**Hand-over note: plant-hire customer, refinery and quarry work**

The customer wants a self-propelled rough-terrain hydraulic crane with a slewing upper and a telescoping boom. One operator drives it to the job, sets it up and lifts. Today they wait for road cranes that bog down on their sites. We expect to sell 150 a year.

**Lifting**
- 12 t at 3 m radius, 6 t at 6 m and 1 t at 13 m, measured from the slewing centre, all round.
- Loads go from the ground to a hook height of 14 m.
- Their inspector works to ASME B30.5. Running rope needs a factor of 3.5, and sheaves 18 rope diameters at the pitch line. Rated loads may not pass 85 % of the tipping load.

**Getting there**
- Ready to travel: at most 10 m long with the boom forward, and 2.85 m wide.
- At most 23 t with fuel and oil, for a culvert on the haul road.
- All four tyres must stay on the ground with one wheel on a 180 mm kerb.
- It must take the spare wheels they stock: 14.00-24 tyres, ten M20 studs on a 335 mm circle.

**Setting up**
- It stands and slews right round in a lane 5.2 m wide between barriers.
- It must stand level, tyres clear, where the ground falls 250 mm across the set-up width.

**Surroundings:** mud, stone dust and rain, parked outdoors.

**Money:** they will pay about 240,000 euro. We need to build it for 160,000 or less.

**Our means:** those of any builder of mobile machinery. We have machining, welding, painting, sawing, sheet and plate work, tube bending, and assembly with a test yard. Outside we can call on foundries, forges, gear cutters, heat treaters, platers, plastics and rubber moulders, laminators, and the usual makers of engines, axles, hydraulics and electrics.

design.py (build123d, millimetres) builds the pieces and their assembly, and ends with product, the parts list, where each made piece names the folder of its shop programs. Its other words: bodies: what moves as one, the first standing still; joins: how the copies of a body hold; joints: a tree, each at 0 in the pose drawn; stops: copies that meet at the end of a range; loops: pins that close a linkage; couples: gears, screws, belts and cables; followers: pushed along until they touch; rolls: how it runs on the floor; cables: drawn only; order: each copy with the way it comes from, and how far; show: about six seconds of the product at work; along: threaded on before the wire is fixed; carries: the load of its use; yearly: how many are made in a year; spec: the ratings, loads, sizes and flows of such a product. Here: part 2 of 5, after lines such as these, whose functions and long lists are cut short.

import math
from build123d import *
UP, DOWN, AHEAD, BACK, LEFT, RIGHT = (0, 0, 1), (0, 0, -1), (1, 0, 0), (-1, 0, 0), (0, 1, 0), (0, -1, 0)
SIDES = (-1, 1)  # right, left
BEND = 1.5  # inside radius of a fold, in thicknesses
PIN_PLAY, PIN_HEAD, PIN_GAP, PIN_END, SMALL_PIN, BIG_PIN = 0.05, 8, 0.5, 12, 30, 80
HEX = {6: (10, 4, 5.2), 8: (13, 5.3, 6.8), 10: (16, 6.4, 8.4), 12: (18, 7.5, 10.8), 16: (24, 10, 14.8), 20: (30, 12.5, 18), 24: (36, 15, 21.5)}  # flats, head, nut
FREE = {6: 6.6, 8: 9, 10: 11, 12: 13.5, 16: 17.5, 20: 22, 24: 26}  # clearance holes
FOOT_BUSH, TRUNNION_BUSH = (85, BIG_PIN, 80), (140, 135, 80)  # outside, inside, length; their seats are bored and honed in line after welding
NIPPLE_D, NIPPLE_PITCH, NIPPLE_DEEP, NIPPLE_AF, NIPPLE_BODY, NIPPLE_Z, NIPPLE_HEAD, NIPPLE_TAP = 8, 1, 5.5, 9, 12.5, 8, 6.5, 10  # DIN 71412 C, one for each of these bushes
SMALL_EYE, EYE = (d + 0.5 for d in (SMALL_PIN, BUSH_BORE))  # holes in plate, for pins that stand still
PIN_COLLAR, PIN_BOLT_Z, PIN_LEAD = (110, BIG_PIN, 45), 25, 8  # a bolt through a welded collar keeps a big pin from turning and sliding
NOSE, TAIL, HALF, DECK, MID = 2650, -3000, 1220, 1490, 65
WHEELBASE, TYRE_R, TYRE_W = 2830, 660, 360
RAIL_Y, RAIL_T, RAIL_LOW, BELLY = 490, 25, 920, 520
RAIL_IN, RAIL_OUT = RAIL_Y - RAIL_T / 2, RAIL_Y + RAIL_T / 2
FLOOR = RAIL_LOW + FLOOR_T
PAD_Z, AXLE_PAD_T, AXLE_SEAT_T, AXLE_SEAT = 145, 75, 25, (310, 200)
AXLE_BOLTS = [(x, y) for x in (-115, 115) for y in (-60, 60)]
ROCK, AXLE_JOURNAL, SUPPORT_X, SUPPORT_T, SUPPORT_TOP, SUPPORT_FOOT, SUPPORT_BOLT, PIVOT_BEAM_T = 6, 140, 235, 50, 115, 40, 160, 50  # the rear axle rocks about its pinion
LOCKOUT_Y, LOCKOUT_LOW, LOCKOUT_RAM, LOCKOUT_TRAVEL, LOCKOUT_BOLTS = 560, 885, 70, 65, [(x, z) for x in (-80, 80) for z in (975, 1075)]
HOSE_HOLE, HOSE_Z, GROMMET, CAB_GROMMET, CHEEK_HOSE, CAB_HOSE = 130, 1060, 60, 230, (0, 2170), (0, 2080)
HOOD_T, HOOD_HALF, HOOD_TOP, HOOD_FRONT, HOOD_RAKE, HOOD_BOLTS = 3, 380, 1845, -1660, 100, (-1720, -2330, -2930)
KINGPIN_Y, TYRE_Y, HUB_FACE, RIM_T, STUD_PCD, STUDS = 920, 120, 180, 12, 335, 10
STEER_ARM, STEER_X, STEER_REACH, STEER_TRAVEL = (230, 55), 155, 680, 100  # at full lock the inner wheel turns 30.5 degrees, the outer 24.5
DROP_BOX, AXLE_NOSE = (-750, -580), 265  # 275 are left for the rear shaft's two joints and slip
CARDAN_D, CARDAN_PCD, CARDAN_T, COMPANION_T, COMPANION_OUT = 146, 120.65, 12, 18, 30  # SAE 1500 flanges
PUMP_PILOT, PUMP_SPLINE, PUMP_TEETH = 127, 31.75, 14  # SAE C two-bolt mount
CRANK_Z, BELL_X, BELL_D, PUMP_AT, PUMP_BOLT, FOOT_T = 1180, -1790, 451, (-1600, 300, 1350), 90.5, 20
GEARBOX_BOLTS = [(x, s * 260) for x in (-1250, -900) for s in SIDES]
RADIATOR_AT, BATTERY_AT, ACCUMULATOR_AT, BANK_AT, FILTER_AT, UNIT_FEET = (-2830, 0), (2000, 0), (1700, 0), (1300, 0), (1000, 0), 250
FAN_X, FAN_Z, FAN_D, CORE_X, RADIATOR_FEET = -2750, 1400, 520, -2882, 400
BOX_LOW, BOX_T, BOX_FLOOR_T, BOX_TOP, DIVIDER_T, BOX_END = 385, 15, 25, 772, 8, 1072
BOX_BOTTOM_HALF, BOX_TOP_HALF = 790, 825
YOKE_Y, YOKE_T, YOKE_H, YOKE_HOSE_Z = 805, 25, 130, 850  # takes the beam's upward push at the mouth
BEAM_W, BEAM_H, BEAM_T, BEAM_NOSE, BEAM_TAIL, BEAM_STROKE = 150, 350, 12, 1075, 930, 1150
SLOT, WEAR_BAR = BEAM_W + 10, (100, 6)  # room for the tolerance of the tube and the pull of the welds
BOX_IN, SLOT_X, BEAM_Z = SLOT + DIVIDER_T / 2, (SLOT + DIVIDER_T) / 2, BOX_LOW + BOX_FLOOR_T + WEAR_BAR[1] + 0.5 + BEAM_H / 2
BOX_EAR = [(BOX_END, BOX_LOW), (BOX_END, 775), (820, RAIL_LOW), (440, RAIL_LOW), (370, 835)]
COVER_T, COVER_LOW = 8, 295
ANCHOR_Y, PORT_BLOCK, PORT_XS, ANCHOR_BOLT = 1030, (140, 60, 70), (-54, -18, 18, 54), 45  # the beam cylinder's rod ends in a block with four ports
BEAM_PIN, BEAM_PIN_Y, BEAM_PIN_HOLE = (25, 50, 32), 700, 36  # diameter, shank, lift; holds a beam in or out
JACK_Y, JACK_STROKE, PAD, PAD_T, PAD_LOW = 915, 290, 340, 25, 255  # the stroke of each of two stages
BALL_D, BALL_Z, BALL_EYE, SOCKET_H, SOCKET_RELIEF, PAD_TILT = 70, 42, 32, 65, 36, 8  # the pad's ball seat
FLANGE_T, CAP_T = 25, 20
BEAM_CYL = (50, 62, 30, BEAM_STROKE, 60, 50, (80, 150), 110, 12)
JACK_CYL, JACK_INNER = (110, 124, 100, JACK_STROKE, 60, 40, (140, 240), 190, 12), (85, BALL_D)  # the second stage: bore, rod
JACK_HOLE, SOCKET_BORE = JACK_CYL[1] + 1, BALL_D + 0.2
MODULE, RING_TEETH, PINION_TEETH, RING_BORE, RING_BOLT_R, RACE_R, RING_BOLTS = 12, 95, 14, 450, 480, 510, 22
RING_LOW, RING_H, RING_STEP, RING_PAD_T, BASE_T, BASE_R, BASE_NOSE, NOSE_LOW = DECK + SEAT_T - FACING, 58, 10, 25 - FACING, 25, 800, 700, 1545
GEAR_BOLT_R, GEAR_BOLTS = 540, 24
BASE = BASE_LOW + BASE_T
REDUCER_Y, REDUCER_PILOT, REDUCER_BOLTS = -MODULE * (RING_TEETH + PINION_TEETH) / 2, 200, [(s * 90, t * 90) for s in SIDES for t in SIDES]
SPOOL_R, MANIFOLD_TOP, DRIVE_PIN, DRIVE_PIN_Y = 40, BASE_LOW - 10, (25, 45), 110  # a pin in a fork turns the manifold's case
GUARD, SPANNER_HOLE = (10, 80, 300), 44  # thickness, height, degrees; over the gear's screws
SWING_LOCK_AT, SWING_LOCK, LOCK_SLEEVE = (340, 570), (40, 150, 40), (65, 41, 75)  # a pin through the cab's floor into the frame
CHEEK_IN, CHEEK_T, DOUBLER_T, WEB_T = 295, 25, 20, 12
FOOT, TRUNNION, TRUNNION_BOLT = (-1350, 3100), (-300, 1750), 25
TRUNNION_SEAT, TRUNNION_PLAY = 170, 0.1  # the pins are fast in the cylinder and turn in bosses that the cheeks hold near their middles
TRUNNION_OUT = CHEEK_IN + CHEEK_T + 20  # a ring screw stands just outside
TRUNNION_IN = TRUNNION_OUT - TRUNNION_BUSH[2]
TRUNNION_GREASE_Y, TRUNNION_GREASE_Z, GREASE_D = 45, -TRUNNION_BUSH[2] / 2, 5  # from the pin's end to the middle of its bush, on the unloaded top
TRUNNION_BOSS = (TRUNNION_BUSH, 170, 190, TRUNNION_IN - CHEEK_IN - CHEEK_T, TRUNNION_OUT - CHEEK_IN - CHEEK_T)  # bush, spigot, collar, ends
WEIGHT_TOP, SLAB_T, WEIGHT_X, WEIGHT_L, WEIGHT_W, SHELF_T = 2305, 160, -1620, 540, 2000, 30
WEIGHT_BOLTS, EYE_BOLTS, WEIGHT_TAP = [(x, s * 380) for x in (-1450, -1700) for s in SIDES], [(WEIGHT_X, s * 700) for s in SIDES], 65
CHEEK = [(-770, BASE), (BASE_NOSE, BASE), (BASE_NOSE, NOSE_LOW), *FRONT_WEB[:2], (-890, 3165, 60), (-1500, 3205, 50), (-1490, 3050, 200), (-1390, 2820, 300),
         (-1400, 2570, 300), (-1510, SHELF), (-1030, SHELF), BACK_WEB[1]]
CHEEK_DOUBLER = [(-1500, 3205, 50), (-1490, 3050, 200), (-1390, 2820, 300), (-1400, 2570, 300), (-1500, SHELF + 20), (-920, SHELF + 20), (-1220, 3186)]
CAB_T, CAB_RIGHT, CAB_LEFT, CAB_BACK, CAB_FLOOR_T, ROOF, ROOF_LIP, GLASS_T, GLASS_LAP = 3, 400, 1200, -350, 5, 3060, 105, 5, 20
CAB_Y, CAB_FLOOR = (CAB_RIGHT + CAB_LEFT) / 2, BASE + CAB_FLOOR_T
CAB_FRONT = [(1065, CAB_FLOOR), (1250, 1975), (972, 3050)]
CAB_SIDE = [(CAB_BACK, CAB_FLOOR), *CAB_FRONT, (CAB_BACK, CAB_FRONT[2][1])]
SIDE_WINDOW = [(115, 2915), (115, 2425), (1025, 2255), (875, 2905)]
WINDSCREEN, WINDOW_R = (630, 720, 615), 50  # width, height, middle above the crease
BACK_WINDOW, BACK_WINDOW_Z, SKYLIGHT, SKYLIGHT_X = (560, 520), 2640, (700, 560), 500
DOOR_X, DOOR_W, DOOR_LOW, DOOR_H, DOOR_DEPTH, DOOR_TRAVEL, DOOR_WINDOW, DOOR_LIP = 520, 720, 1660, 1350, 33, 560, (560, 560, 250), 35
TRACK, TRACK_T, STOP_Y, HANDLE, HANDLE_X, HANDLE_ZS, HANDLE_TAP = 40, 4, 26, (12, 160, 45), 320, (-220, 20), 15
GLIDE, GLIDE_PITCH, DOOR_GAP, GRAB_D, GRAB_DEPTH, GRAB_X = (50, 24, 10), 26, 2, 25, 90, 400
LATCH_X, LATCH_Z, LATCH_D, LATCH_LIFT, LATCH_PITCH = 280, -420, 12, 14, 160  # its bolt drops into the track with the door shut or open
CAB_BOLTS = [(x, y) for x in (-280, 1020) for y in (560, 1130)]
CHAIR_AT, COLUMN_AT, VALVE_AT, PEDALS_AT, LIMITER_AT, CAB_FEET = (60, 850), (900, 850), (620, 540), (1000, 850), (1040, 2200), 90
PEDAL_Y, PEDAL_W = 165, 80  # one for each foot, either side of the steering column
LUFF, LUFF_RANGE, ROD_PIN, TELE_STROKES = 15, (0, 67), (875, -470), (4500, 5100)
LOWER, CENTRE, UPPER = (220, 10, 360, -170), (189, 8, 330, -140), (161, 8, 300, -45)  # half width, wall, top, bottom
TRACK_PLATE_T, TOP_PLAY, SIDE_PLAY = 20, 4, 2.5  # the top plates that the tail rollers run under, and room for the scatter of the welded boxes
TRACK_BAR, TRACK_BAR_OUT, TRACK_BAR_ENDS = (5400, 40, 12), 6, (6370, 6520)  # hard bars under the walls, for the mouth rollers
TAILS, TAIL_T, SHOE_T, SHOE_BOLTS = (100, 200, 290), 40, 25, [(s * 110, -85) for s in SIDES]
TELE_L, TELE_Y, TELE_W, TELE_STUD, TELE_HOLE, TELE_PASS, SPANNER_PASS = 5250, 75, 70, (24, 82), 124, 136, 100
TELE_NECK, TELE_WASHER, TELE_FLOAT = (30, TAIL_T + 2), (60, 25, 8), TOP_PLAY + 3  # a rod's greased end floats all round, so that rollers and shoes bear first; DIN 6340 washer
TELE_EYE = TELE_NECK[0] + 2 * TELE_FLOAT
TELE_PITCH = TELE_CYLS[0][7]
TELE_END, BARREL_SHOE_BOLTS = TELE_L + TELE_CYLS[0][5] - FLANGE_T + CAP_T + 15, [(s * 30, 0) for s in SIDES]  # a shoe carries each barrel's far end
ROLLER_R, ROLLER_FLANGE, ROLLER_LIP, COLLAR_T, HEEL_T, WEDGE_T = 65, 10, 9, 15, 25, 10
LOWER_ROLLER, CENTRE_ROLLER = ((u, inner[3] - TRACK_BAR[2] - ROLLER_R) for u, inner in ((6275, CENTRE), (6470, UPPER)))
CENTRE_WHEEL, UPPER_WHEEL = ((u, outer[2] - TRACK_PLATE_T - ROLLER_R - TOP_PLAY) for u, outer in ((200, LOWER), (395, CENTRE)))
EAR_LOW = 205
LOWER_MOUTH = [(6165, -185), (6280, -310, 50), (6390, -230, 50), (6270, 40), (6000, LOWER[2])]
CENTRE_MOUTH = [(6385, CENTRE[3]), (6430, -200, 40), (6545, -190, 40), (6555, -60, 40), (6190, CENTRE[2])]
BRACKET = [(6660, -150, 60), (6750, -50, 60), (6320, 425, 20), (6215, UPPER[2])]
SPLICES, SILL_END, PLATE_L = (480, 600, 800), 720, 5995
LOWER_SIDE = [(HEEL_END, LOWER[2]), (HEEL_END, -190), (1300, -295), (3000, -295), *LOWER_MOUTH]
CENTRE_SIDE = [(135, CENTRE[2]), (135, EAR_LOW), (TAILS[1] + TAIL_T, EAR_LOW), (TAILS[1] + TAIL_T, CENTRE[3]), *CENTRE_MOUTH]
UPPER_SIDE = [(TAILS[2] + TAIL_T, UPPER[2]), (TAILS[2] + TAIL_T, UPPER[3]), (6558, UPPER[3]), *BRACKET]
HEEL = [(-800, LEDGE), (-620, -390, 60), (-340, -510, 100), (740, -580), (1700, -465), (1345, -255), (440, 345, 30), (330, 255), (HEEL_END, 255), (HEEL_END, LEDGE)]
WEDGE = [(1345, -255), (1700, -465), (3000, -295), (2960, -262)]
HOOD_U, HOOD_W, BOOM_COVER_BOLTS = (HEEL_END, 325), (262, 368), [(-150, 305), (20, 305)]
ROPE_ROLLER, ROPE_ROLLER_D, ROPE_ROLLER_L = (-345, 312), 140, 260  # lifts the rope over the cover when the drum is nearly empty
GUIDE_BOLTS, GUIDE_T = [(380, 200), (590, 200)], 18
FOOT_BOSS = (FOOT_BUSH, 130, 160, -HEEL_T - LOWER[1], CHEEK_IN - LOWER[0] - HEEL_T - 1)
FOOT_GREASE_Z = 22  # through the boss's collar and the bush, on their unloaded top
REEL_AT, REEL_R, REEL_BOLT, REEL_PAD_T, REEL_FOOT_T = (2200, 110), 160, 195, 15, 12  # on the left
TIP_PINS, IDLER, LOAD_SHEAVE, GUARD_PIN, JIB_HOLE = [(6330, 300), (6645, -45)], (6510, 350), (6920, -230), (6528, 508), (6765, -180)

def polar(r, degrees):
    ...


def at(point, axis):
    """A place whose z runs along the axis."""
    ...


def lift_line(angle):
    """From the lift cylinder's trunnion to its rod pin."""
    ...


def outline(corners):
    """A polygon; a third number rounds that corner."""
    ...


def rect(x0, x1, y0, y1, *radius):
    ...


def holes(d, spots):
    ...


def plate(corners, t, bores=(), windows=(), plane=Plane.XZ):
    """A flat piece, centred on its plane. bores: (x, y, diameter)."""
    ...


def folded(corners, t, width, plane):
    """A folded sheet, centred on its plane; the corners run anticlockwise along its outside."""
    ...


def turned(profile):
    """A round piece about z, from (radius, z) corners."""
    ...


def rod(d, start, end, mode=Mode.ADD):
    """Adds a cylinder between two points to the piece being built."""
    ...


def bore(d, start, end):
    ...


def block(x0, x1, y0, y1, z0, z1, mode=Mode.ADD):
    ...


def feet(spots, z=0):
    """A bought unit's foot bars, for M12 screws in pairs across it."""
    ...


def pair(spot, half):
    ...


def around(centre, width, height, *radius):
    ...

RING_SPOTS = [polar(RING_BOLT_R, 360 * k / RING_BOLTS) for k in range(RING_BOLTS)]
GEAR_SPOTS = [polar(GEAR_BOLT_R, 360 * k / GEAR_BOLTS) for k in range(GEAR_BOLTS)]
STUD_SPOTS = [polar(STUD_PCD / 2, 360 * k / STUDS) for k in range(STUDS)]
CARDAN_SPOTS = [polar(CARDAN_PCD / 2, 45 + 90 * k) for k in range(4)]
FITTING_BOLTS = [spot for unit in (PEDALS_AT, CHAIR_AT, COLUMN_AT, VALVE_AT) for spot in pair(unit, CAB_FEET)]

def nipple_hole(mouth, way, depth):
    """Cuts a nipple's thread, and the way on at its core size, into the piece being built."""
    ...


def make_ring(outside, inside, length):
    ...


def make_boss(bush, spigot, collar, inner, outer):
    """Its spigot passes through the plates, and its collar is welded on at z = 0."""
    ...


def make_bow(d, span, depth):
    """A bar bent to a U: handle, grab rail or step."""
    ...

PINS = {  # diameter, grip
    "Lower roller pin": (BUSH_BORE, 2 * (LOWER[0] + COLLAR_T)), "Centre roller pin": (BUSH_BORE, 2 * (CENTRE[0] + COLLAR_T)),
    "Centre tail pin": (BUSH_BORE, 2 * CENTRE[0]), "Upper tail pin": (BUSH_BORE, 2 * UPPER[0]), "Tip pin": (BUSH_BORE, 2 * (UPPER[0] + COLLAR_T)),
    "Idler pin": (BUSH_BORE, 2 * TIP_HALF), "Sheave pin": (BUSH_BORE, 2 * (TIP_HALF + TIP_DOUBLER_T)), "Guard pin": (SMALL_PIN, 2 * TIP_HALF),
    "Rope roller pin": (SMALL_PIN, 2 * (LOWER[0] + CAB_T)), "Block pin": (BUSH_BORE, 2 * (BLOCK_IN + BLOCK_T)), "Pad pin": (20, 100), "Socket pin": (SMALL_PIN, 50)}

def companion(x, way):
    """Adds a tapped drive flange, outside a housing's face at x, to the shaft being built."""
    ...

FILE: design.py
def make_output_shaft():
    with BuildPart() as shaft:
        rod(60, (DROP_BOX[0], 0, 0), (DROP_BOX[1], 0, 0))
        for x, way in zip(DROP_BOX, SIDES):
            companion(x, way)
    return shaft.part


def make_axle_pinion():
    with BuildPart() as shaft:
        companion(-AXLE_NOSE, -1)
    return shaft.part

def spline(d, x0, x1):
    """Its involute teeth are drawn as vees"""
    return plate([polar(d / 2 - 2.5 * (k % 2), 180 * k / PUMP_TEETH) for k in range(2 * PUMP_TEETH)], x1 - x0, plane=Plane.YZ.offset((x0 + x1) / 2))


def make_pump_drive():
    with BuildPart() as sleeve:
        rod(60, (-15, 0, 0), (-90, 0, 0))
        add(spline(PUMP_SPLINE + 0.1, -56, -15), mode=Mode.SUBTRACT)
    return sleeve.part


def make_pump_shaft():
    with BuildPart() as shaft:
        add(spline(PUMP_SPLINE, -55.9, -14))
        rod(35, (-14.9, 0, 0), (100, 0, 0))
    return shaft.part


def make_transmission():
    x, y, z = PUMP_AT
    with BuildPart() as case:
        block(x, DROP_BOX[0] - 50, -200, 200, FLOOR + 10, 1400)
        block(x, DROP_BOX[0], -170, 170, FLOOR + 10, 1380)
        block(*DROP_BOX, -170, 170, TYRE_R - 120, 1380)
        rod(BELL_D, (BELL_X, 0, CRANK_Z), (x, 0, CRANK_Z))
        block(x - 120, x, 100, y + 100, z - 110, z + 110)
        bore(PUMP_PILOT + 0.1, PUMP_AT, (x - 13, y, z))
        bore(60.2, PUMP_AT, (x - 90.2, y, z))
        for s in SIDES:
            bore(16, (x, y, z + s * PUMP_BOLT), (x - 35, y, z + s * PUMP_BOLT))
        bore(60.2, (DROP_BOX[0], 0, TYRE_R), (DROP_BOX[1], 0, TYRE_R))
        feet(GEARBOX_BOLTS, FLOOR)
    return case.part


def make_pump():
    with BuildPart() as pump:
        with BuildSketch(Plane.YZ):
            SlotOverall(220, 120, rotation=90)
        extrude(amount=FOOT_T)
        rod(140, (FOOT_T, 0, 0), (260, 0, 0))
        rod(PUMP_PILOT, (-12, 0, 0), (0, 0, 0))
        bore(35.1, (-12, 0, 0), (100.2, 0, 0))
        for s in SIDES:
            bore(FREE[16], (0, 0, s * PUMP_BOLT), (FOOT_T, 0, s * PUMP_BOLT))
    return pump.part


def make_cardan_shaft(x0, x1):
    """It runs straight, so its universal joints are drawn rigid"""
    end = [(0, 0), (CARDAN_D / 2, 0), (CARDAN_D / 2, CARDAN_T), (42, CARDAN_T), (42, 70), (32, 80)]
    with BuildPart() as shaft:
        add(at((x0, 0, 0), AHEAD) * turned(end + [(r, x1 - x0 - z) for r, z in reversed(end)]))
        for y, z in CARDAN_SPOTS:
            bore(FREE[12], (x0, y, z), (x1, y, z))
    return shaft.part


def make_accumulators():
    with BuildPart() as unit:
        for s in SIDES:
            rod(120, (s * 65, -200, 85), (s * 65, 200, 85))
        fillet(unit.edges().filter_by(GeomType.CIRCLE), 45)
        block(-60, 60, -210, 210, 0, 100)
        feet(pair((0, 0), UNIT_FEET))
    return unit.part


def make_boxed_unit(length, width, height):
    """Battery box, solenoid valve bank or return filter."""
    with BuildPart() as unit:
        block(-length / 2, length / 2, -width / 2, width / 2, 0, height)
        fillet(unit.edges().filter_by(Axis.X).group_by(Axis.Z)[-1], 20)
        feet(pair((0, 0), UNIT_FEET))
    return unit.part


def make_radiator():
    """The cowl closes round the fan, and baffles close the bay round the core."""
    face, cowl, z, half = CORE_X - RADIATOR_AT[0], FAN_X - RADIATOR_AT[0], FAN_Z - FLOOR, FAN_D / 2 + 35
    with BuildPart() as core:
        block(face - 58, face, -340, 340, FOOT_T, 860)
        block(face - 58, 0, -200, 200, 0, FOOT_T + 10)
        block(face - 5, face, 5 - RAIL_IN, RAIL_IN - 5, 5, DECK - FLOOR - 5)
        block(face - 5, face, 8 - HOOD_HALF, HOOD_HALF - 8, 5, HOOD_TOP - FLOOR - 8)
        block(face, cowl - 20, -340, 340, z - half, z + half)
        rod(FAN_D + 30, (face, 0, z), (cowl + 20, 0, z))
        block(face, cowl - 25, -335, 335, z - half + 5, z + half - 5, Mode.SUBTRACT)
        bore(FAN_D + 20, (face, 0, z), (cowl + 20, 0, z))
        feet(pair((0, 0), RADIATOR_FEET))
    return core.part


def make_axle():
    """Bolted by its pads at the front, hung by its trunnions at the rear."""
    with BuildPart() as axle:
        Sphere(190)
        rod(180, (0, 70 - KINGPIN_Y, 0), (0, KINGPIN_Y - 70, 0))
        for d, x in ((AXLE_JOURNAL, AXLE_NOSE), (AXLE_JOURNAL + 40, SUPPORT_X - SUPPORT_T / 2 - 0.5)):
            rod(d, (-x, 0, 0), (x, 0, 0))
        rod(100, (STEER_X, -230, 0), (STEER_X, 230, 0))  # steering cylinder
        block(-50, 50, -KINGPIN_Y, KINGPIN_Y, -60, 60)
        for s in SIDES:
            rod(140, (0, s * KINGPIN_Y, -100), (0, s * KINGPIN_Y, 100))
            rod(60, (0, s * KINGPIN_Y, -160), (0, s * KINGPIN_Y, 160))
            block(-AXLE_SEAT[0] / 2, AXLE_SEAT[0] / 2, s * RAIL_Y - AXLE_SEAT[1] / 2, s * RAIL_Y + AXLE_SEAT[1] / 2, PAD_Z - AXLE_PAD_T, PAD_Z)
            for x, y in AXLE_BOLTS:
                bore(FREE[20], (x, s * RAIL_Y + y, PAD_Z), (x, s * RAIL_Y + y, PAD_Z - AXLE_PAD_T))
        bore(40.2, (STEER_X, -230, 0), (STEER_X, 230, 0))
        bore(80.2, (STEER_X, -STEER_TRAVEL - 25, 0), (STEER_X, STEER_TRAVEL + 25, 0))
        bore(60.2, (-AXLE_NOSE, 0, 0), (60.2 - AXLE_NOSE, 0, 0))
    return axle.part


def make_axle_support():
    half, low = SUPPORT_BOLT + 40, SUPPORT_TOP - SUPPORT_FOOT
    side = [(110, -110, 100), (110, low), (half, low), (half, SUPPORT_TOP)]
    with BuildPart() as support:
        add(plate([*side, *[(-y, *rest) for y, *rest in reversed(side)]], SUPPORT_T, [(0, 0, AXLE_JOURNAL + 0.2)], plane=Plane.YZ))
        for x, y in pair((0, 0), SUPPORT_BOLT):
            bore(FREE[24], (x, y, low), (x, y, SUPPORT_TOP))
    return support.part


def make_lockout_barrel():
    """Upright, on the rail's outer face."""
    r, back, floor = LOCKOUT_RAM / 2 + 0.05, RAIL_OUT - LOCKOUT_Y, LOCKOUT_LOW + 40
    top = floor + 2 * LOCKOUT_TRAVEL + 30
    with BuildPart() as barrel:
        rod(100, (0, 0, LOCKOUT_LOW), (0, 0, top + CAP_T))
        add(plate(rect(-110, 110, floor + 20, top + CAP_T, 15), FOOT_T, holes(FREE[20], LOCKOUT_BOLTS), plane=Plane.XZ.offset(-back - FOOT_T / 2)))
        add(turned([(0, LOCKOUT_LOW), (r, LOCKOUT_LOW), (r, floor), (r + 5, floor), (r + 5, top), (0, top)]), mode=Mode.SUBTRACT)
    return barrel.part


def make_lockout_ram():
    """Its domed end bears on the axle's pad."""
    r, low, collar = LOCKOUT_RAM / 2, TYRE_R + PAD_Z, LOCKOUT_LOW + 40 + LOCKOUT_TRAVEL
    return turned([(0, low), (r, low, r - 2), (r, collar), (r + 5, collar), (r + 5, collar + 30), (0, collar + 30)])

def make_steering_rod():
    with BuildPart() as ram:
        rod(40, (0, 40 - STEER_REACH, 0), (0, STEER_REACH - 40, 0))
        rod(80, (0, -25, 0), (0, 25, 0))
        for x, y in pair((0, 0), STEER_REACH):
            block(-28, 28, *sorted((y - math.copysign(60, y), y + math.copysign(28, y))), -40, 40)
            block(-28, 28, y - 32, y + 32, -23, 23, Mode.SUBTRACT)
            rod(28, (x, y, -30), (x, y, 30))
    return ram.part


def make_track_rod():
    """About the kingpin. Its ball joints are drawn as eyes"""
    ends = [(STEER_X, STEER_REACH - KINGPIN_Y), STEER_ARM]
    with BuildPart() as link:
        rod(34, (*ends[0], 0), (*ends[1], 0))
        for x, y in ends:
            rod(56, (x, y, -22.5), (x, y, 22.5))
            bore(28.2, (x, y, -22.5), (x, y, 22.5))
    return link.part


def make_knuckle():
    with BuildPart() as knuckle:
        add(at((0, 0, 0), LEFT) * turned([(0, 90), (215, 90), (215, 130), (60, 130), (60, 230), (75, 230), (75, 260), (0, 260)]))
        for s in SIDES:
            add(plate([(-55, 100), (-55, -55, 50), (55, -55, 50), (55, 100)], 59, [(0, 0, 60.2)], plane=Plane.XY.offset(s * 130)))
            add(plate([(120, 100), (205, 22, 20), (262, 22, 25), (262, 80, 20), (205, 115)], 20, plane=Plane.XY.offset(s * 33.5)))
        rod(28, (*STEER_ARM, -30), (*STEER_ARM, 30))
    return knuckle.part


def make_hub():
    """Planetary hub with ten M20 studs on PCD 335."""
    with BuildPart() as hub:
        add(turned([(60.1, 130.5), (200, 130.5), (200, HUB_FACE), (140, HUB_FACE), (135, 305, 25), (0, 305), (0, 261), (76, 261), (76, 229.5), (60.1, 229.5)]))
        for x, y in STUD_SPOTS:
            rod(20, (x, y, HUB_FACE), (x, y, HUB_FACE + 40))
    return hub.part


RIM_R = 305  # 24 inch bead seat


def make_rim():
    a, b, disc = TYRE_Y - 150, TYRE_Y + 150, HUB_FACE + RIM_T
    with BuildPart() as rim:
        add(turned([(140.5, HUB_FACE), (295, HUB_FACE), (295, a - 12), (335, a - 12), (335, a), (RIM_R, a), (RIM_R, b), (335, b), (335, b + 12), (295, b + 12), (295, disc), (140.5, disc)]))
        for x, y in STUD_SPOTS:
            bore(FREE[20], (x, y, HUB_FACE), (x, y, disc))
    return rim.part


def make_tyre():
    half, lugs, carcass = TYRE_W / 2, 20, TYRE_R - 35
    wall = [(RIM_R, 150), (340, 150), (410, half - 8), (carcass - 45, half - 8), (carcass, half - 50)]
    with BuildPart() as lug:
        with BuildSketch(Plane.YZ.offset(520)):
            Polygon((-30, -15), (30, -15), (135, 95), (135, half), (60, half), (60, 100), align=None)
        extrude(amount=200)
        Cylinder(TYRE_R, TYRE_W + 2, mode=Mode.INTERSECT)
        split(bisect_by=Plane((carcass - 10, 100, half), z_dir=(1, 0.15, 0.8)), keep=Keep.BOTTOM)
    with BuildPart() as tyre:
        add(turned(wall + [(r, -z, *f) for r, z, *f in reversed(wall)]))
        with PolarLocations(0, lugs):
            add([lug.part, Rot(0, 0, 180 / lugs) * lug.part.mirror(Plane.XY)])
    return tyre.part


# ---- Outriggers; a beam is built pointing to -y
def make_box_face():
    return plate([*BOX_EAR, *[(-y, z) for y, z in reversed(BOX_EAR)]], BOX_T, plane=Plane.YZ)


def make_box_plate(half, t, bores=()):
    return plate(rect(-BOX_IN, BOX_IN, -half, half), t, bores, plane=Plane.XY)


def make_box_top():
    return make_box_plate(BOX_TOP_HALF, BOX_T, [(s * SLOT_X, -s * BEAM_PIN_Y, BEAM_PIN[0] + 1) for s in SIDES])


def make_wear_bar():
    return plate(around((0, 0), WEAR_BAR[0], 2 * BOX_BOTTOM_HALF - 20), WEAR_BAR[1], plane=Plane.XY.offset(WEAR_BAR[1] / 2))


def make_box_yoke():
    low = BOX_TOP + BOX_T
    return plate(rect(-BOX_IN, BOX_IN, low, low + YOKE_H), YOKE_T, [(-SLOT_X, YOKE_HOSE_Z, GROMMET)])


def make_box_divider():
    return plate(rect(4 - BOX_END, BOX_END - 4, BOX_LOW + BOX_FLOOR_T, BOX_TOP), DIVIDER_T, plane=Plane.YZ)


def make_box_anchor():
    return plate(around((0, 0), SLOT, PORT_BLOCK[1] + 10), BOX_T, [(s * ANCHOR_BOLT, 0, FREE[16]) for s in SIDES], plane=Plane.XY.offset(-BOX_T / 2))


def make_beam():
    with BuildPart() as beam:
        with BuildSketch(Plane.XZ.offset(-BEAM_TAIL)):
            RectangleRounded(BEAM_W, BEAM_H, 2 * BEAM_T)
            RectangleRounded(BEAM_W - 2 * BEAM_T, BEAM_H - 2 * BEAM_T, BEAM_T, mode=Mode.SUBTRACT)
        extrude(amount=BEAM_NOSE + BEAM_TAIL)
        bore(JACK_HOLE, (0, -JACK_Y, -BEAM_H), (0, -JACK_Y, BEAM_H))
        for x, y in pair((0, -JACK_Y), JACK_CYL[7] / 2):
            bore(12, (x, y, -BEAM_H), (x, y, 0))
        for y in (-BEAM_PIN_Y, BEAM_STROKE - BEAM_PIN_Y):
            bore(BEAM_PIN_HOLE, (0, y, 0), (0, y, BEAM_H))
    return beam.part


def make_beam_tail():
    w, h = BEAM_W / 2 - 7, BEAM_H / 2 - 7
    return plate(rect(-w, w, -h, h, 17), BOX_T, [(0, 0, BEAM_CYL[1] + 1), *holes(12, pair((0, 0), BEAM_CYL[7] / 2))])


def make_beam_cover():
    y = BEAM_NOSE + COVER_T
    return folded([(-835, 928), (-y, 786), (-y, COVER_LOW)], COVER_T, 2 * (BOX_IN + BOX_T), Plane.YZ)


def make_barrel(size):
    """The flange bears at z = 0 and the rod comes out below it."""
    inside, tube, shaft, stroke, gland, piston, (w, h), pitch, screw = size
    front = -FLANGE_T
    back = front + gland + stroke + piston
    with BuildPart() as barrel:
        add(turned([(shaft / 2 + 0.05, front), (tube / 2, front), (tube / 2, back + CAP_T, 5), (0, back + CAP_T), (0, back), (inside / 2 + 0.05, back),
                    (inside / 2 + 0.05, front + gland), (shaft / 2 + 0.05, front + gland)]))
        add(plate(rect(-w / 2, w / 2, -h / 2, h / 2, 20), FLANGE_T, [(0, 0, shaft + 0.1), *holes(FREE[screw], pair((0, 0), pitch / 2))], plane=Plane.XY.offset(-FLANGE_T / 2)))
    return barrel.part


def make_piston_rod(size, reach):
    """Closed."""
    inside, _, shaft, stroke, gland, piston, *_ = size
    back = -FLANGE_T + gland + stroke + piston
    return turned([(0, -reach), (shaft / 2, -reach), (shaft / 2, back - piston), (inside / 2, back - piston), (inside / 2, back), (0, back)])


BEAM_REACH = ANCHOR_Y - BEAM_TAIL - BOX_T


def make_beam_rod():
    w, length, h = (size / 2 for size in PORT_BLOCK)
    with BuildPart() as ram:
        add(make_piston_rod(BEAM_CYL, BEAM_REACH))
        block(-w, w, -h, h, -BEAM_REACH - length, length - BEAM_REACH)
        for s in SIDES:
            bore(16, (s * ANCHOR_BOLT, -h, -BEAM_REACH), (s * ANCHOR_BOLT, 0, -BEAM_REACH))
    return ram.part


def make_jack_sleeve():
    """The first stage, closed."""
    inside, _, shaft, stroke, gland, piston, *_ = JACK_CYL
    room, neck = (d / 2 + 0.05 for d in JACK_INNER)
    front, back = -FLANGE_T - 10, -FLANGE_T + gland + stroke + piston
    roof = back - CAP_T
    return turned([(neck, front), (shaft / 2, front), (shaft / 2, back - piston), (inside / 2, back - piston), (inside / 2, back), (neck, back), (neck, roof), (room, roof),
                   (room, roof - piston - stroke), (neck, roof - piston - stroke)])


def make_jack_rod():
    """The second stage, closed. The cross hole is wide, so that the ball and not the pin takes the load."""
    *_, stroke, gland, piston, _, _, _ = JACK_CYL
    inside, r = (d / 2 for d in JACK_INNER)
    ball, back = PAD_LOW + PAD_T + BALL_Z - BEAM_Z + BEAM_H / 2, -FLANGE_T + gland + stroke + piston - CAP_T
    with BuildPart() as ram:
        add(turned([(0, ball), (r - 9, ball), (r - 9, ball + 42), (r, ball + 54), (r, back - piston), (inside, back - piston), (inside, back), (0, back)]))
        with Locations((0, 0, ball)):
            Sphere(BALL_D / 2, rotation=(0, 90, 0))
        bore(BALL_EYE, (-BALL_D, 0, ball), (BALL_D, 0, ball))
    return ram.part


def make_pad():
    return plate(rect(-PAD / 2, PAD / 2, -PAD / 2, PAD / 2, 30), PAD_T, plane=Plane.XY)


def make_pad_socket():
    with BuildPart() as socket:
        add(make_ring(PINS["Pad pin"][1], SOCKET_RELIEF, SOCKET_H))
        with Locations((0, 0, BALL_Z)):
            Sphere(SOCKET_BORE / 2, arc_size2=0, align=None, mode=Mode.SUBTRACT)
        bore(SOCKET_BORE, (0, 0, BALL_Z), (0, 0, SOCKET_H))
        bore(PINS["Pad pin"][0], (0, -PAD, BALL_Z), (0, PAD, BALL_Z))
    return socket.part


# ---- Turntable
def gear(teeth, width):
    """Involute teeth, one centred on +x."""
    pitch_r = MODULE * teeth / 2
    base_r = pitch_r * math.cos(math.radians(20))
    involute = lambda r: math.degrees(math.tan(a := math.acos(min(base_r / r, 1))) - a)
    half = lambda r: 90 / teeth - math.degrees(0.5 / pitch_r) + involute(pitch_r) - involute(r)
    flank = [(r, half(r)) for r in (pitch_r - 1.25 * MODULE, pitch_r - 0.4 * MODULE, pitch_r + 0.3 * MODULE, pitch_r + MODULE)]
    tooth = [(r, -a) for r, a in flank] + flank[::-1]
    return plate([polar(r, a + 360 * k / teeth) for k in range(teeth) for r, a in tooth], width, plane=Plane.XY.offset(width / 2))


def make_slew_gear():
    with BuildPart() as ring:
        add(gear(RING_TEETH, RING_H), rotation=(0, 0, -90))
        add(turned([(0, 0), (RACE_R + 0.1, 0), (RACE_R + 0.1, 21.9), (RACE_R + 15, 21.9), (RACE_R + 15, 46.1), (RACE_R + 0.1, 46.1), (RACE_R + 0.1, RING_H), (0, RING_H)]), mode=Mode.SUBTRACT)
        with Locations(*[(x, y, RING_H) for x, y in GEAR_SPOTS]):
            Hole(FREE[16] / 2)
    return ring.part


def make_slew_ring():
    top = RING_H + RING_STEP
    with BuildPart() as ring:
        add(turned([(RING_BORE, RING_STEP), (RACE_R, RING_STEP), (RACE_R, 22), (RACE_R + 14, 22), (RACE_R + 14, 46), (RACE_R, 46), (RACE_R, top), (RING_BORE, top)]))
        with Locations(*[(x, y, top) for x, y in RING_SPOTS]):
            Hole(10, 45)
    return ring.part


def make_ring_pad(t=RING_PAD_T):
    """Welded under the base by its face at z = 0."""
    with BuildPart() as pad:
        add(turned(rect(RING_BORE, RACE_R, -t, 0)))
        with Locations(*RING_SPOTS):
            Hole(FREE[20] / 2)
    return pad.part


def make_reducer():
    with BuildPart() as case:
        add(turned([(40.1, -BASE_T), (REDUCER_PILOT / 2 - 0.2, -BASE_T), (REDUCER_PILOT / 2 - 0.2, 0), (148, 0), (148, FOOT_T), (105, FOOT_T), (105, 95), (195, 95, 15), (195, 210, 25),
                    (160, 215), (95, 280), (95, 400, 25), (55, 400), (55, 465), (70, 465), (70, 560, 15), (0, 560), (0, 90.5), (56, 90.5), (56, 59.5), (40.1, 59.5)]))
        for x, y in REDUCER_BOLTS:
            bore(FREE[16], (x, y, 0), (x, y, FOOT_T))
    return case.part


def make_pinion():
    low = RING_LOW + 8 - BASE
    with BuildPart() as pinion:
        add(Pos(0, 0, low) * Rot(0, 0, 90 + 180 / PINION_TEETH) * gear(PINION_TEETH, RING_H))
        rod(80, (0, 0, low), (0, 0, 90))
        rod(110, (0, 0, 60), (0, 0, 90))
    return pinion.part


def make_manifold_spool():
    top = MANIFOLD_TOP - 30
    with BuildPart() as spool:
        add(turned([(0, FLOOR), (SPOOL_R, FLOOR), (SPOOL_R, top - 30), (SPOOL_R + 12, top - 30), (SPOOL_R + 12, top), (0, top)]))
        feet(pair((0, 0), UNIT_FEET), FLOOR)
    return spool.part


def make_manifold_case():
    """It rides on the spool alone; its fork leaves the drive pin free both radially and up and down."""
    top, inside, race, outside, fork = MANIFOLD_TOP - 30, SPOOL_R + 0.1, SPOOL_R + 13, SPOOL_R + 28, DRIVE_PIN[0] / 2 + 0.2
    with BuildPart() as case:
        add(turned([(inside, top - 200), (outside, top - 200), (outside, MANIFOLD_TOP), (0, MANIFOLD_TOP), (0, top + 0.5), (race, top + 0.5), (race, top - 30.5), (inside, top - 30.5)]))
        block(-35, 35, 0, DRIVE_PIN_Y + 30, MANIFOLD_TOP - 25, MANIFOLD_TOP)
        block(-fork, fork, DRIVE_PIN_Y - 30, DRIVE_PIN_Y + 30, top, MANIFOLD_TOP, Mode.SUBTRACT)
    return case.part


def make_drive_pin():
    return turned(rect(0, DRIVE_PIN[0] / 2, 0, DRIVE_PIN[1]))


def make_turntable_base():
    with BuildPart() as base:
        with BuildSketch():
            Circle(BASE_R)
            add(outline(rect(BASE_NOSE, BASE_R, -BASE_R, CAB_RIGHT)), mode=Mode.SUBTRACT)
            add(outline(rect(CAB_BACK, CAB_FRONT[0][0], CAB_RIGHT, CAB_LEFT, 10)))
            add(outline(rect(TRUNNION[0] - 145, TRUNNION[0] + 190, -150, 150, 100)), mode=Mode.SUBTRACT)  # for the lift cylinder
            for x, y, d in [*holes(FREE[20], RING_SPOTS), *holes(16, [(x, y + REDUCER_Y) for x, y in REDUCER_BOLTS]), (0, REDUCER_Y, REDUCER_PILOT), (0, 0, HOSE_HOLE),
                            (*polar(GEAR_BOLT_R, -45), SPANNER_HOLE), (*SWING_LOCK_AT, LOCK_SLEEVE[1]), *holes(12, CAB_BOLTS + FITTING_BOLTS)]:
                with Locations((x, y)):
                    Circle(d / 2, mode=Mode.SUBTRACT)
        extrude(amount=BASE_T)
    return base.part


def make_gear_guard():
    t, height, angle = GUARD
    with BuildPart() as guard:
        with BuildSketch(Plane.XZ):
            add(outline(rect(BASE_R - t, BASE_R, -height, 0)))
        revolve(revolution_arc=angle)
    return guard.part


def make_cheek(side):
    hoses = (*CAB_HOSE, CAB_GROMMET) if side > 0 else (*CHEEK_HOSE, GROMMET)
    return plate(CHEEK, CHEEK_T, [(*FOOT, BIG_PIN), (*TRUNNION, TRUNNION_BOSS[1] + 0.5), hoses])


def make_cheek_doubler():
    return plate(CHEEK_DOUBLER, DOUBLER_T, [(*FOOT, BIG_PIN)])


def make_turntable_web(corners):
    return folded(corners, WEB_T, 2 * CHEEK_IN, Plane.XZ)


def make_shelf():
    return plate([(-1030, -430), (-1030, 430), (-1760, 430, 20), (-1760, 275), (-1250, 275, 60), (-1250, -275, 60), (-1760, -275), (-1760, -430, 20)], SHELF_T, holes(FREE[24], WEIGHT_BOLTS), plane=Plane.XY)


def make_slab(d, depth):
    """Two of its holes are for eye bolts, to lift it by."""
    with BuildPart() as slab:
        with BuildSketch():
            RectangleRounded(WEIGHT_L, WEIGHT_W, 60)
        extrude(amount=-SLAB_T)
        with Locations(*[(x - WEIGHT_X, y) for x, y in WEIGHT_BOLTS + EYE_BOLTS]):
            Hole(d / 2, depth)
    return slab.part


def make_counterweight():
    return make_slab(24, WEIGHT_TAP)


def make_upper_weight():
    return make_slab(FREE[24], SLAB_T)


TRUNNION_NIPPLE = ((0, TRUNNION_GREASE_Y, 0), DOWN, GREASE_D - TRUNNION_GREASE_Z)  # mouth, way, depth


def make_trunnion_pin():
    r, length = (TRUNNION_BUSH[1] - TRUNNION_PLAY) / 2, TRUNNION_OUT - TRUNNION_SEAT
    with BuildPart() as pin:
        add(turned([(0, 0), (r - 1, 0), (r, -1), (r, PIN_LEAD - length), (r - 2, -length), (0, -length)]))
        with Locations(*[(s * TRUNNION_BOLT, 0) for s in SIDES]):
            Hole(FREE[16] / 2)
        nipple_hole(*TRUNNION_NIPPLE)
        bore(GREASE_D, (0, r, TRUNNION_GREASE_Z), (0, TRUNNION_GREASE_Y, TRUNNION_GREASE_Z))
    return pin.part


LIFT_BORE, LIFT_TUBE, LIFT_ROD, LIFT_GLAND, LIFT_PISTON, LIFT_EYE = 250, 280, 130, 130, 110, 150
LIFT_CLOSED, LIFT_OPEN = (lift_line(angle).length for angle in LUFF_RANGE)
LIFT_TOP = LIFT_CLOSED - 100
LIFT_FLOOR = LIFT_TOP - LIFT_GLAND - (LIFT_OPEN - LIFT_CLOSED) - LIFT_PISTON


def make_lift_barrel():
    inside, neck = LIFT_BORE / 2 + 0.05, LIFT_ROD / 2 + 0.05
    with BuildPart() as barrel:
        rod(LIFT_TUBE, (0, 0, LIFT_FLOOR - 40), (0, 0, LIFT_TOP))
        rod(LIFT_TUBE + 40, (0, 0, -82), (0, 0, 82))
        rod(TRUNNION_BUSH[1] + 55, (0, 1 - TRUNNION_IN, 0), (0, TRUNNION_IN - 1, 0))
        block(-50, 50, 128, 190, 200, 350)  # hold valve
        bore(2 * inside, (0, 0, LIFT_FLOOR), (0, 0, LIFT_TOP - LIFT_GLAND))
        bore(2 * neck, (0, 0, 0), (0, 0, LIFT_TOP))
        for s in SIDES:
            bore(TRUNNION_BUSH[1], (0, s * CHEEK_IN, 0), (0, s * TRUNNION_SEAT, 0))
            for x in (-TRUNNION_BOLT, TRUNNION_BOLT):
                bore(16, (x, s * TRUNNION_SEAT, 0), (x, s * (TRUNNION_SEAT - 35), 0))
    return barrel.part

def make_lift_rod():
    with BuildPart() as ram:
        rod(LIFT_BORE, (0, 0, LIFT_FLOOR), (0, 0, LIFT_FLOOR + LIFT_PISTON))
        rod(LIFT_ROD, (0, 0, LIFT_FLOOR), (0, 0, LIFT_CLOSED))
        rod(LIFT_EYE, (0, 1 - LOWER[0], LIFT_CLOSED), (0, LOWER[0] - 1, LIFT_CLOSED))
        bore(BIG_PIN, (0, -LOWER[0], LIFT_CLOSED), (0, LOWER[0], LIFT_CLOSED))
    return ram.part


# ---- Cab
SCREEN_SLOPE = Vector(CAB_FRONT[2][0] - CAB_FRONT[1][0], 0, CAB_FRONT[2][1] - CAB_FRONT[1][1]).normalized()
SCREEN = Plane(Vector(CAB_FRONT[1][0], CAB_Y, CAB_FRONT[1][1]) + SCREEN_SLOPE * WINDSCREEN[2], x_dir=LEFT, z_dir=Vector(LEFT).cross(SCREEN_SLOPE))
TRACK_X = (DOOR_X - DOOR_W / 2 - DOOR_TRAVEL - 30, DOOR_X + GRAB_X + 30)
TRACK_ZS = (DOOR_LOW - GLIDE[2] - TRACK_T, DOOR_LOW + DOOR_H + TRACK_T + DOOR_GAP)
GRAB = (GRAB_D, TRACK_ZS[1] - TRACK_ZS[0] - TRACK, GRAB_DEPTH)
DOOR_STOPS = (DOOR_X - DOOR_W / 2 - DOOR_TRAVEL - HEX[10][0] / 2, DOOR_X + DOOR_W / 2 + HEX[10][0] / 2)
HANDLE_BOLTS = pair((HANDLE_X, HANDLE_ZS[1]), HANDLE[1] / 2)
LATCH_BOLTS, LATCH_Y = pair((LATCH_X, LATCH_Z), LATCH_PITCH / 2), TRACK - STOP_Y - DOOR_DEPTH - 1
GLIDE_XS = [s * (DOOR_W - GLIDE[0]) / 2 for s in SIDES]
GLIDE_BOLTS = [x + s * GLIDE_PITCH / 2 for x in GLIDE_XS for s in SIDES]
LIMITER_BOLTS = pair(LIMITER_AT, 40)


def opening(width, height, x=0, y=0):
    return around((x, y), width, height, WINDOW_R)


def make_pane(window):
    with BuildPart() as pane:
        with BuildSketch():
            add(outline(window))
            offset(amount=GLASS_LAP)
        extrude(amount=GLASS_T)
    return pane.part


def make_cab_floor():
    return plate(rect(CAB_BACK, CAB_FRONT[0][0], CAB_RIGHT, CAB_LEFT), CAB_FLOOR_T, [(0, 0, 2 * RING_BOLT_R + 80), (*SWING_LOCK_AT, SWING_LOCK[0] + 5), *holes(FREE[12], CAB_BOLTS + FITTING_BOLTS)], plane=Plane.XY)


def make_cab_right_wall():
    return plate(CAB_SIDE, CAB_T, [(*CAB_HOSE, CAB_GROMMET)], [[(*c, WINDOW_R) for c in SIDE_WINDOW]])


def make_cab_left_wall():
    return plate(CAB_SIDE, CAB_T, holes(FREE[6], LIMITER_BOLTS), [opening(DOOR_W - 60, DOOR_H - 50, DOOR_X, DOOR_LOW + DOOR_H / 2)])


def make_cab_back():
    return plate(rect(CAB_RIGHT + CAB_T, CAB_LEFT - CAB_T, CAB_FLOOR, CAB_FRONT[2][1]), CAB_T, windows=[opening(*BACK_WINDOW, CAB_Y, BACK_WINDOW_Z)], plane=Plane.YZ)


def make_cab_front():
    with BuildPart() as front:
        add(folded(CAB_FRONT, CAB_T, CAB_LEFT - CAB_RIGHT - 2 * CAB_T, Plane.XZ.offset(-CAB_Y)))
        add(plate(opening(*WINDSCREEN[:2]), 4 * CAB_T, plane=SCREEN), mode=Mode.SUBTRACT)
    return front.part


def make_cab_roof():
    x0, x1, y0, y1, low = CAB_BACK - CAB_T, CAB_FRONT[0][0], CAB_RIGHT - CAB_T, CAB_LEFT + CAB_T, ROOF - ROOF_LIP
    corner = 2 * (BEND + 1) * CAB_T
    with BuildPart() as roof:
        add(folded([(x1, low), (x1, ROOF), (x0, ROOF), (x0, low)], CAB_T, y1 - y0 - corner, Plane.XZ.offset(-CAB_Y)))
        add(folded([(y1, ROOF - DOOR_LIP), (y1, ROOF), (y0, ROOF), (y0, low)], CAB_T, x1 - x0 - corner, Plane.YZ.offset((x0 + x1) / 2)))
        add(plate(opening(*SKYLIGHT, SKYLIGHT_X, CAB_Y), 4 * CAB_T, plane=Plane.XY.offset(ROOF)), mode=Mode.SUBTRACT)
    return roof.part


def make_door():
    with BuildPart() as door:
        add(folded([(-DOOR_DEPTH, -DOOR_H / 2), (0, -DOOR_H / 2), (0, DOOR_H / 2), (-DOOR_DEPTH, DOOR_H / 2)], CAB_T, DOOR_W, Plane.YZ))
        add(plate(opening(*DOOR_WINDOW[:2], 0, DOOR_WINDOW[2]), 4 * CAB_T), mode=Mode.SUBTRACT)
        add(plate(around((LATCH_X, LATCH_Z + 24), 32, 80, 15), 4 * CAB_T), mode=Mode.SUBTRACT)
        for x, z in HANDLE_BOLTS + LATCH_BOLTS:
            bore(FREE[6], (x, 0, z), (x, -CAB_T, z))
        for x, d in [(LATCH_X, LATCH_D + 1), *[(x, FREE[6]) for x in GLIDE_BOLTS]]:
            bore(d, (x, LATCH_Y, -DOOR_H / 2), (x, LATCH_Y, CAB_T - DOOR_H / 2))
    return door.part


def make_door_glide():
    return plate(around((0, 0), *GLIDE[:2], 2), GLIDE[2], [(s * GLIDE_PITCH / 2, 0, 6) for s in SIDES], plane=Plane.XY.offset(-GLIDE[2] / 2))


def make_door_latch():
    """About the bolt's axis, at the height of its knobs."""
    face, half = -CAB_T - LATCH_Y, LATCH_PITCH / 2 + 15
    with BuildPart() as case:
        block(-22, 22, -11, face, -half, half)
        bore(LATCH_D + 0.2, (0, 0, -half), (0, 0, LATCH_LIFT + 20))
        block(-4.1, 4.1, -11, face, -4, LATCH_LIFT + 4, Mode.SUBTRACT)
        for x, z in pair((0, 0), LATCH_PITCH / 2):
            bore(6, (x, face, z), (x, face - 10, z))
    return case.part


def make_latch_bolt():
    tip, knobs = TRACK_ZS[0] - 4 - DOOR_LOW - DOOR_H / 2 - LATCH_Z, (-38, 48)
    with BuildPart() as bolt:
        add(turned([(0, tip), (LATCH_D / 2 - 2, tip), (LATCH_D / 2, tip + 3), (LATCH_D / 2, 15), (0, 15)]))
        rod(8, (0, knobs[0], 0), (0, knobs[1], 0))
        with Locations(*[(0, y, 0) for y in knobs]):
            Sphere(14)
    return bolt.part


def make_door_track():
    """A steel angle, its heel on the x axis; its front end points to -x."""
    half = (TRACK_X[1] - TRACK_X[0]) / 2
    with BuildPart() as track:
        block(-half, half, 0, TRACK, 0, TRACK_T)
        block(-half, half, 0, TRACK_T, 0, TRACK)
        for x, d in [*[(x, FREE[10]) for x in DOOR_STOPS], *[(DOOR_X + LATCH_X - run, LATCH_D + 1) for run in (0, DOOR_TRAVEL)]]:
            bore(d, (TRACK_X[1] - half - x, STOP_Y, 0), (TRACK_X[1] - half - x, STOP_Y, TRACK_T))
    return track.part


def make_inner_handle():
    with BuildPart() as handle:
        add(make_bow(*HANDLE))
        for s in SIDES:
            bore(6, (0, 0, s * HANDLE[1] / 2), (0, HANDLE_TAP, s * HANDLE[1] / 2))
    return handle.part


def make_operator_seat():
    with BuildPart() as seat:
        add(plate([(-220, 330, 30), (230, 330, 30), (230, 450, 40), (-130, 440, 30), (-200, 950, 30), (-290, 940, 30)], 460))
        block(-120, 120, -55, 55, 0, 340)
        feet(pair((0, 0), CAB_FEET))
    return seat.part


def make_steering_column():
    with BuildPart() as column:
        block(-50, 50, -55, 55, 0, 200)
        rod(50, (0, 0, 180), (-120, 0, 740))
        with Locations(at((-120, 0, 740), (-120, 0, 560))):
            Torus(170, 14)
            Box(36, 340, 12)
        feet(pair((0, 0), CAB_FEET))
    return column.part


def make_control_valve():
    with BuildPart() as valve:
        block(-130, 130, -55, 55, 0, 260)
        for x in (-90, -30, 30, 90):  # swing, telescope, lift, hoist
            rod(14, (x, 0, 250), (x, 0, 720))
            with Locations((x, 0, 720)):
                Sphere(22)
        feet(pair((0, 0), CAB_FEET))
    return valve.part


def make_pedals():
    """Brake on the left and throttle on the right, on one foot bar."""
    with BuildPart() as pedals:
        block(-30, 30, -PEDAL_Y - PEDAL_W / 2, PEDAL_Y + PEDAL_W / 2, 0, FOOT_T)
        for s in SIDES:
            block(-180, 0, s * PEDAL_Y - PEDAL_W / 2, s * PEDAL_Y + PEDAL_W / 2, 0, 70)
            add(plate([(-170, 60), (-140, 60), (10, 190), (0, 202)], PEDAL_W, plane=Plane.XZ.offset(s * PEDAL_Y)))
        feet(pair((0, 0), CAB_FEET))
    return pedals.part


def make_load_limiter():
    wall = CAB_LEFT - CAB_T
    with BuildPart() as box:
        add(plate(around(LIMITER_AT, 150, 120, 10), 60, plane=Plane.XZ.offset(30 - wall)))
        for x, z in LIMITER_BOLTS:
            bore(6, (x, wall, z), (x, wall - 12, z))
    return box.part


# ---- Boom
def spliced(side, u, keep):
    """The long plate ahead of the butt weld (TOP), or the short one behind it (BOTTOM)."""
    with BuildPart() as length:
        add(side)
        split(bisect_by=Plane.YZ.offset(u), keep=keep)
    return length.part


def make_lower_side(keep):
    return spliced(plate(LOWER_SIDE, LOWER[1], [(0, 0, FOOT_BOSS[1] + 0.5), (*LOWER_ROLLER, EYE), (*ROPE_ROLLER, SMALL_EYE), *holes(FREE[8], GUIDE_BOLTS), *holes(10, BOOM_COVER_BOLTS)]), SPLICES[0], keep)


def make_centre_side(keep):
    return spliced(plate(CENTRE_SIDE, CENTRE[1], holes(EYE, [CENTRE_WHEEL, CENTRE_ROLLER])), SPLICES[1], keep)


def make_upper_side(keep):
    return spliced(plate(UPPER_SIDE, UPPER[1], holes(EYE, [UPPER_WHEEL, *TIP_PINS])), SPLICES[2], keep)


FLANGES = {  # section, from u, to u, thickness if not the wall's
    "Lower top": (LOWER, TAILS[0], LOWER_MOUTH[-1][0], TRACK_PLATE_T), "Lower bottom": (LOWER, LOWER_MOUTH[0][0] - PLATE_L, LOWER_MOUTH[0][0], None),
    "Centre top": (CENTRE, CENTRE_WHEEL[0] + 75, CENTRE_MOUTH[-1][0], TRACK_PLATE_T), "Centre bottom": (CENTRE, SILL_END, CENTRE_MOUTH[0][0], None),
    "Centre sill": (CENTRE, TAILS[1] + TAIL_T, SILL_END, None),
    "Upper top": (UPPER, UPPER_WHEEL[0] + 75, BRACKET[-1][0], None), "Upper bottom": (UPPER, SILL_END, TRACK_BAR_ENDS[1], None),
    "Upper sill": (UPPER, TAILS[2] + TAIL_T, SILL_END, None)}


def make_boom_flange(section, u0, u1, t):
    half, wall, *_ = section
    return plate(rect(u0, u1, wall - half, half - wall), t or wall, plane=Plane.XY)


def make_lower_tail():
    half = LOWER[0] - LOWER[1]
    return plate(rect(-half, half, LOWER[3] + LOWER[1], 200), TAIL_T, [(-TELE_Y, TELE_W, TELE_EYE), (TELE_Y, TELE_W, SPANNER_PASS)], plane=Plane.YZ)  # the wide hole is for a socket spanner


def tele_seat(y):
    return [(y, TELE_W, TELE_HOLE), *holes(16, pair((y, TELE_W), TELE_PITCH / 2)), *holes(12, SHOE_BOLTS)]


def make_centre_tail():
    return plate(rect(-CENTRE[0], CENTRE[0], CENTRE[3], EAR_LOW), TAIL_T, [*tele_seat(-TELE_Y), (TELE_Y, TELE_W, TELE_EYE)], plane=Plane.YZ)


def make_upper_tail():
    return plate(rect(-UPPER[0], UPPER[0], -115, 185), TAIL_T, [*tele_seat(TELE_Y), (-TELE_Y, TELE_W, TELE_PASS)], plane=Plane.YZ)


def make_shoe(section):
    """Slides on the floor and between the walls of that section."""
    half, wall, _, bottom = section
    return plate(rect(wall + SIDE_PLAY - half, half - wall - SIDE_PLAY, bottom + wall + 0.3, -50, 12), SHOE_T, holes(FREE[12], SHOE_BOLTS), plane=Plane.YZ)


def make_track_bar():
    length, w, t = TRACK_BAR
    return plate(rect(-length, 0, -w / 2, w / 2), t, plane=Plane.XY.offset(-t / 2))


def make_extend_barrel(size):
    with BuildPart() as barrel:
        add(make_barrel(size))
        rod(size[0], (0, 0, TELE_END - CAP_T), (0, 0, TELE_END))
        with Locations(*[(x, y, TELE_END) for x, y in BARREL_SHOE_BOLTS]):
            Hole(6, 24)
    return barrel.part


def make_extend_rod(size, reach):
    """It ends in a shoulder, neck and stud, where the oil comes in. The nut clamps the washer to the neck, and leaves the tail plate free."""
    with BuildPart() as ram:
        add(make_piston_rod(size, reach))
        rod(TELE_NECK[0], (0, 0, -reach), (0, 0, -reach - TELE_NECK[1]))
        rod(TELE_STUD[0], (0, 0, -reach), (0, 0, -reach - TELE_STUD[1]))
    return ram.part


def make_barrel_shoe():
    """Stands on the floor of the upper section."""
    return plate(rect(-60, 60, UPPER[3] + UPPER[1] + 0.3 - TELE_W, 45, 12), SHOE_T, holes(FREE[12], BARREL_SHOE_BOLTS), plane=Plane.XY.offset(SHOE_T / 2))


def make_guide_block():
    (u0, w), (u1, _) = GUIDE_BOLTS
    return plate(rect(u0 - 40, u1 + 40, w - 30, w + 30, 10), GUIDE_T, holes(8, GUIDE_BOLTS))


def make_heel_plate():
    return plate(HEEL, HEEL_T, [(0, 0, FOOT_BOSS[1] + 0.5), (*ROD_PIN, BIG_PIN), *holes(FREE[8], GUIDE_BOLTS)])


FOOT_NIPPLE = ((FOOT_BOSS[2] / 2, 0, FOOT_GREASE_Z), BACK, FOOT_BOSS[2] / 3)  # mouth, way, depth


def make_foot_boss():
    with BuildPart() as boss:
        add(make_boss(*FOOT_BOSS))
        nipple_hole(*FOOT_NIPPLE)
    return boss.part


def make_foot_bush():
    """About its boss's origin; its hole lies under the nipple."""
    with BuildPart() as bush:
        add(Pos(0, 0, FOOT_BOSS[4] - FOOT_BUSH[2]) * make_ring(*FOOT_BUSH))
        bore(NIPPLE_D, (0, 0, FOOT_GREASE_Z), FOOT_NIPPLE[0])
    return bush.part


REEL_SPOTS = [(s * REEL_BOLT, 0) for s in SIDES]


def make_reel_pad():
    return plate(around((0, 0), 2 * REEL_BOLT + 50, 60, 10), REEL_PAD_T, holes(10, REEL_SPOTS), plane=Plane.XY.offset(-REEL_PAD_T / 2))


def make_cable_reel():
    with BuildPart() as reel:
        add(plate(around((0, 0), 2 * REEL_BOLT + 40, 50, 10), REEL_FOOT_T, holes(FREE[10], REEL_SPOTS), plane=Plane.XY.offset(REEL_FOOT_T / 2)))
        add(turned([(0, 0), (REEL_R, 0), (REEL_R, 70, 10), (100, 70), (95, 100, 10), (0, 100)]))
    return reel.part


def make_wedge():
    return plate(WEDGE, WEDGE_T)


def make_lower_collar():
    return plate([*LOWER_MOUTH, (5705, LOWER[2])], COLLAR_T, [(*LOWER_ROLLER, EYE)])


def make_centre_collar():
    return plate([*CENTRE_MOUTH, (6020, CENTRE[2])], COLLAR_T, [(*CENTRE_ROLLER, EYE)])
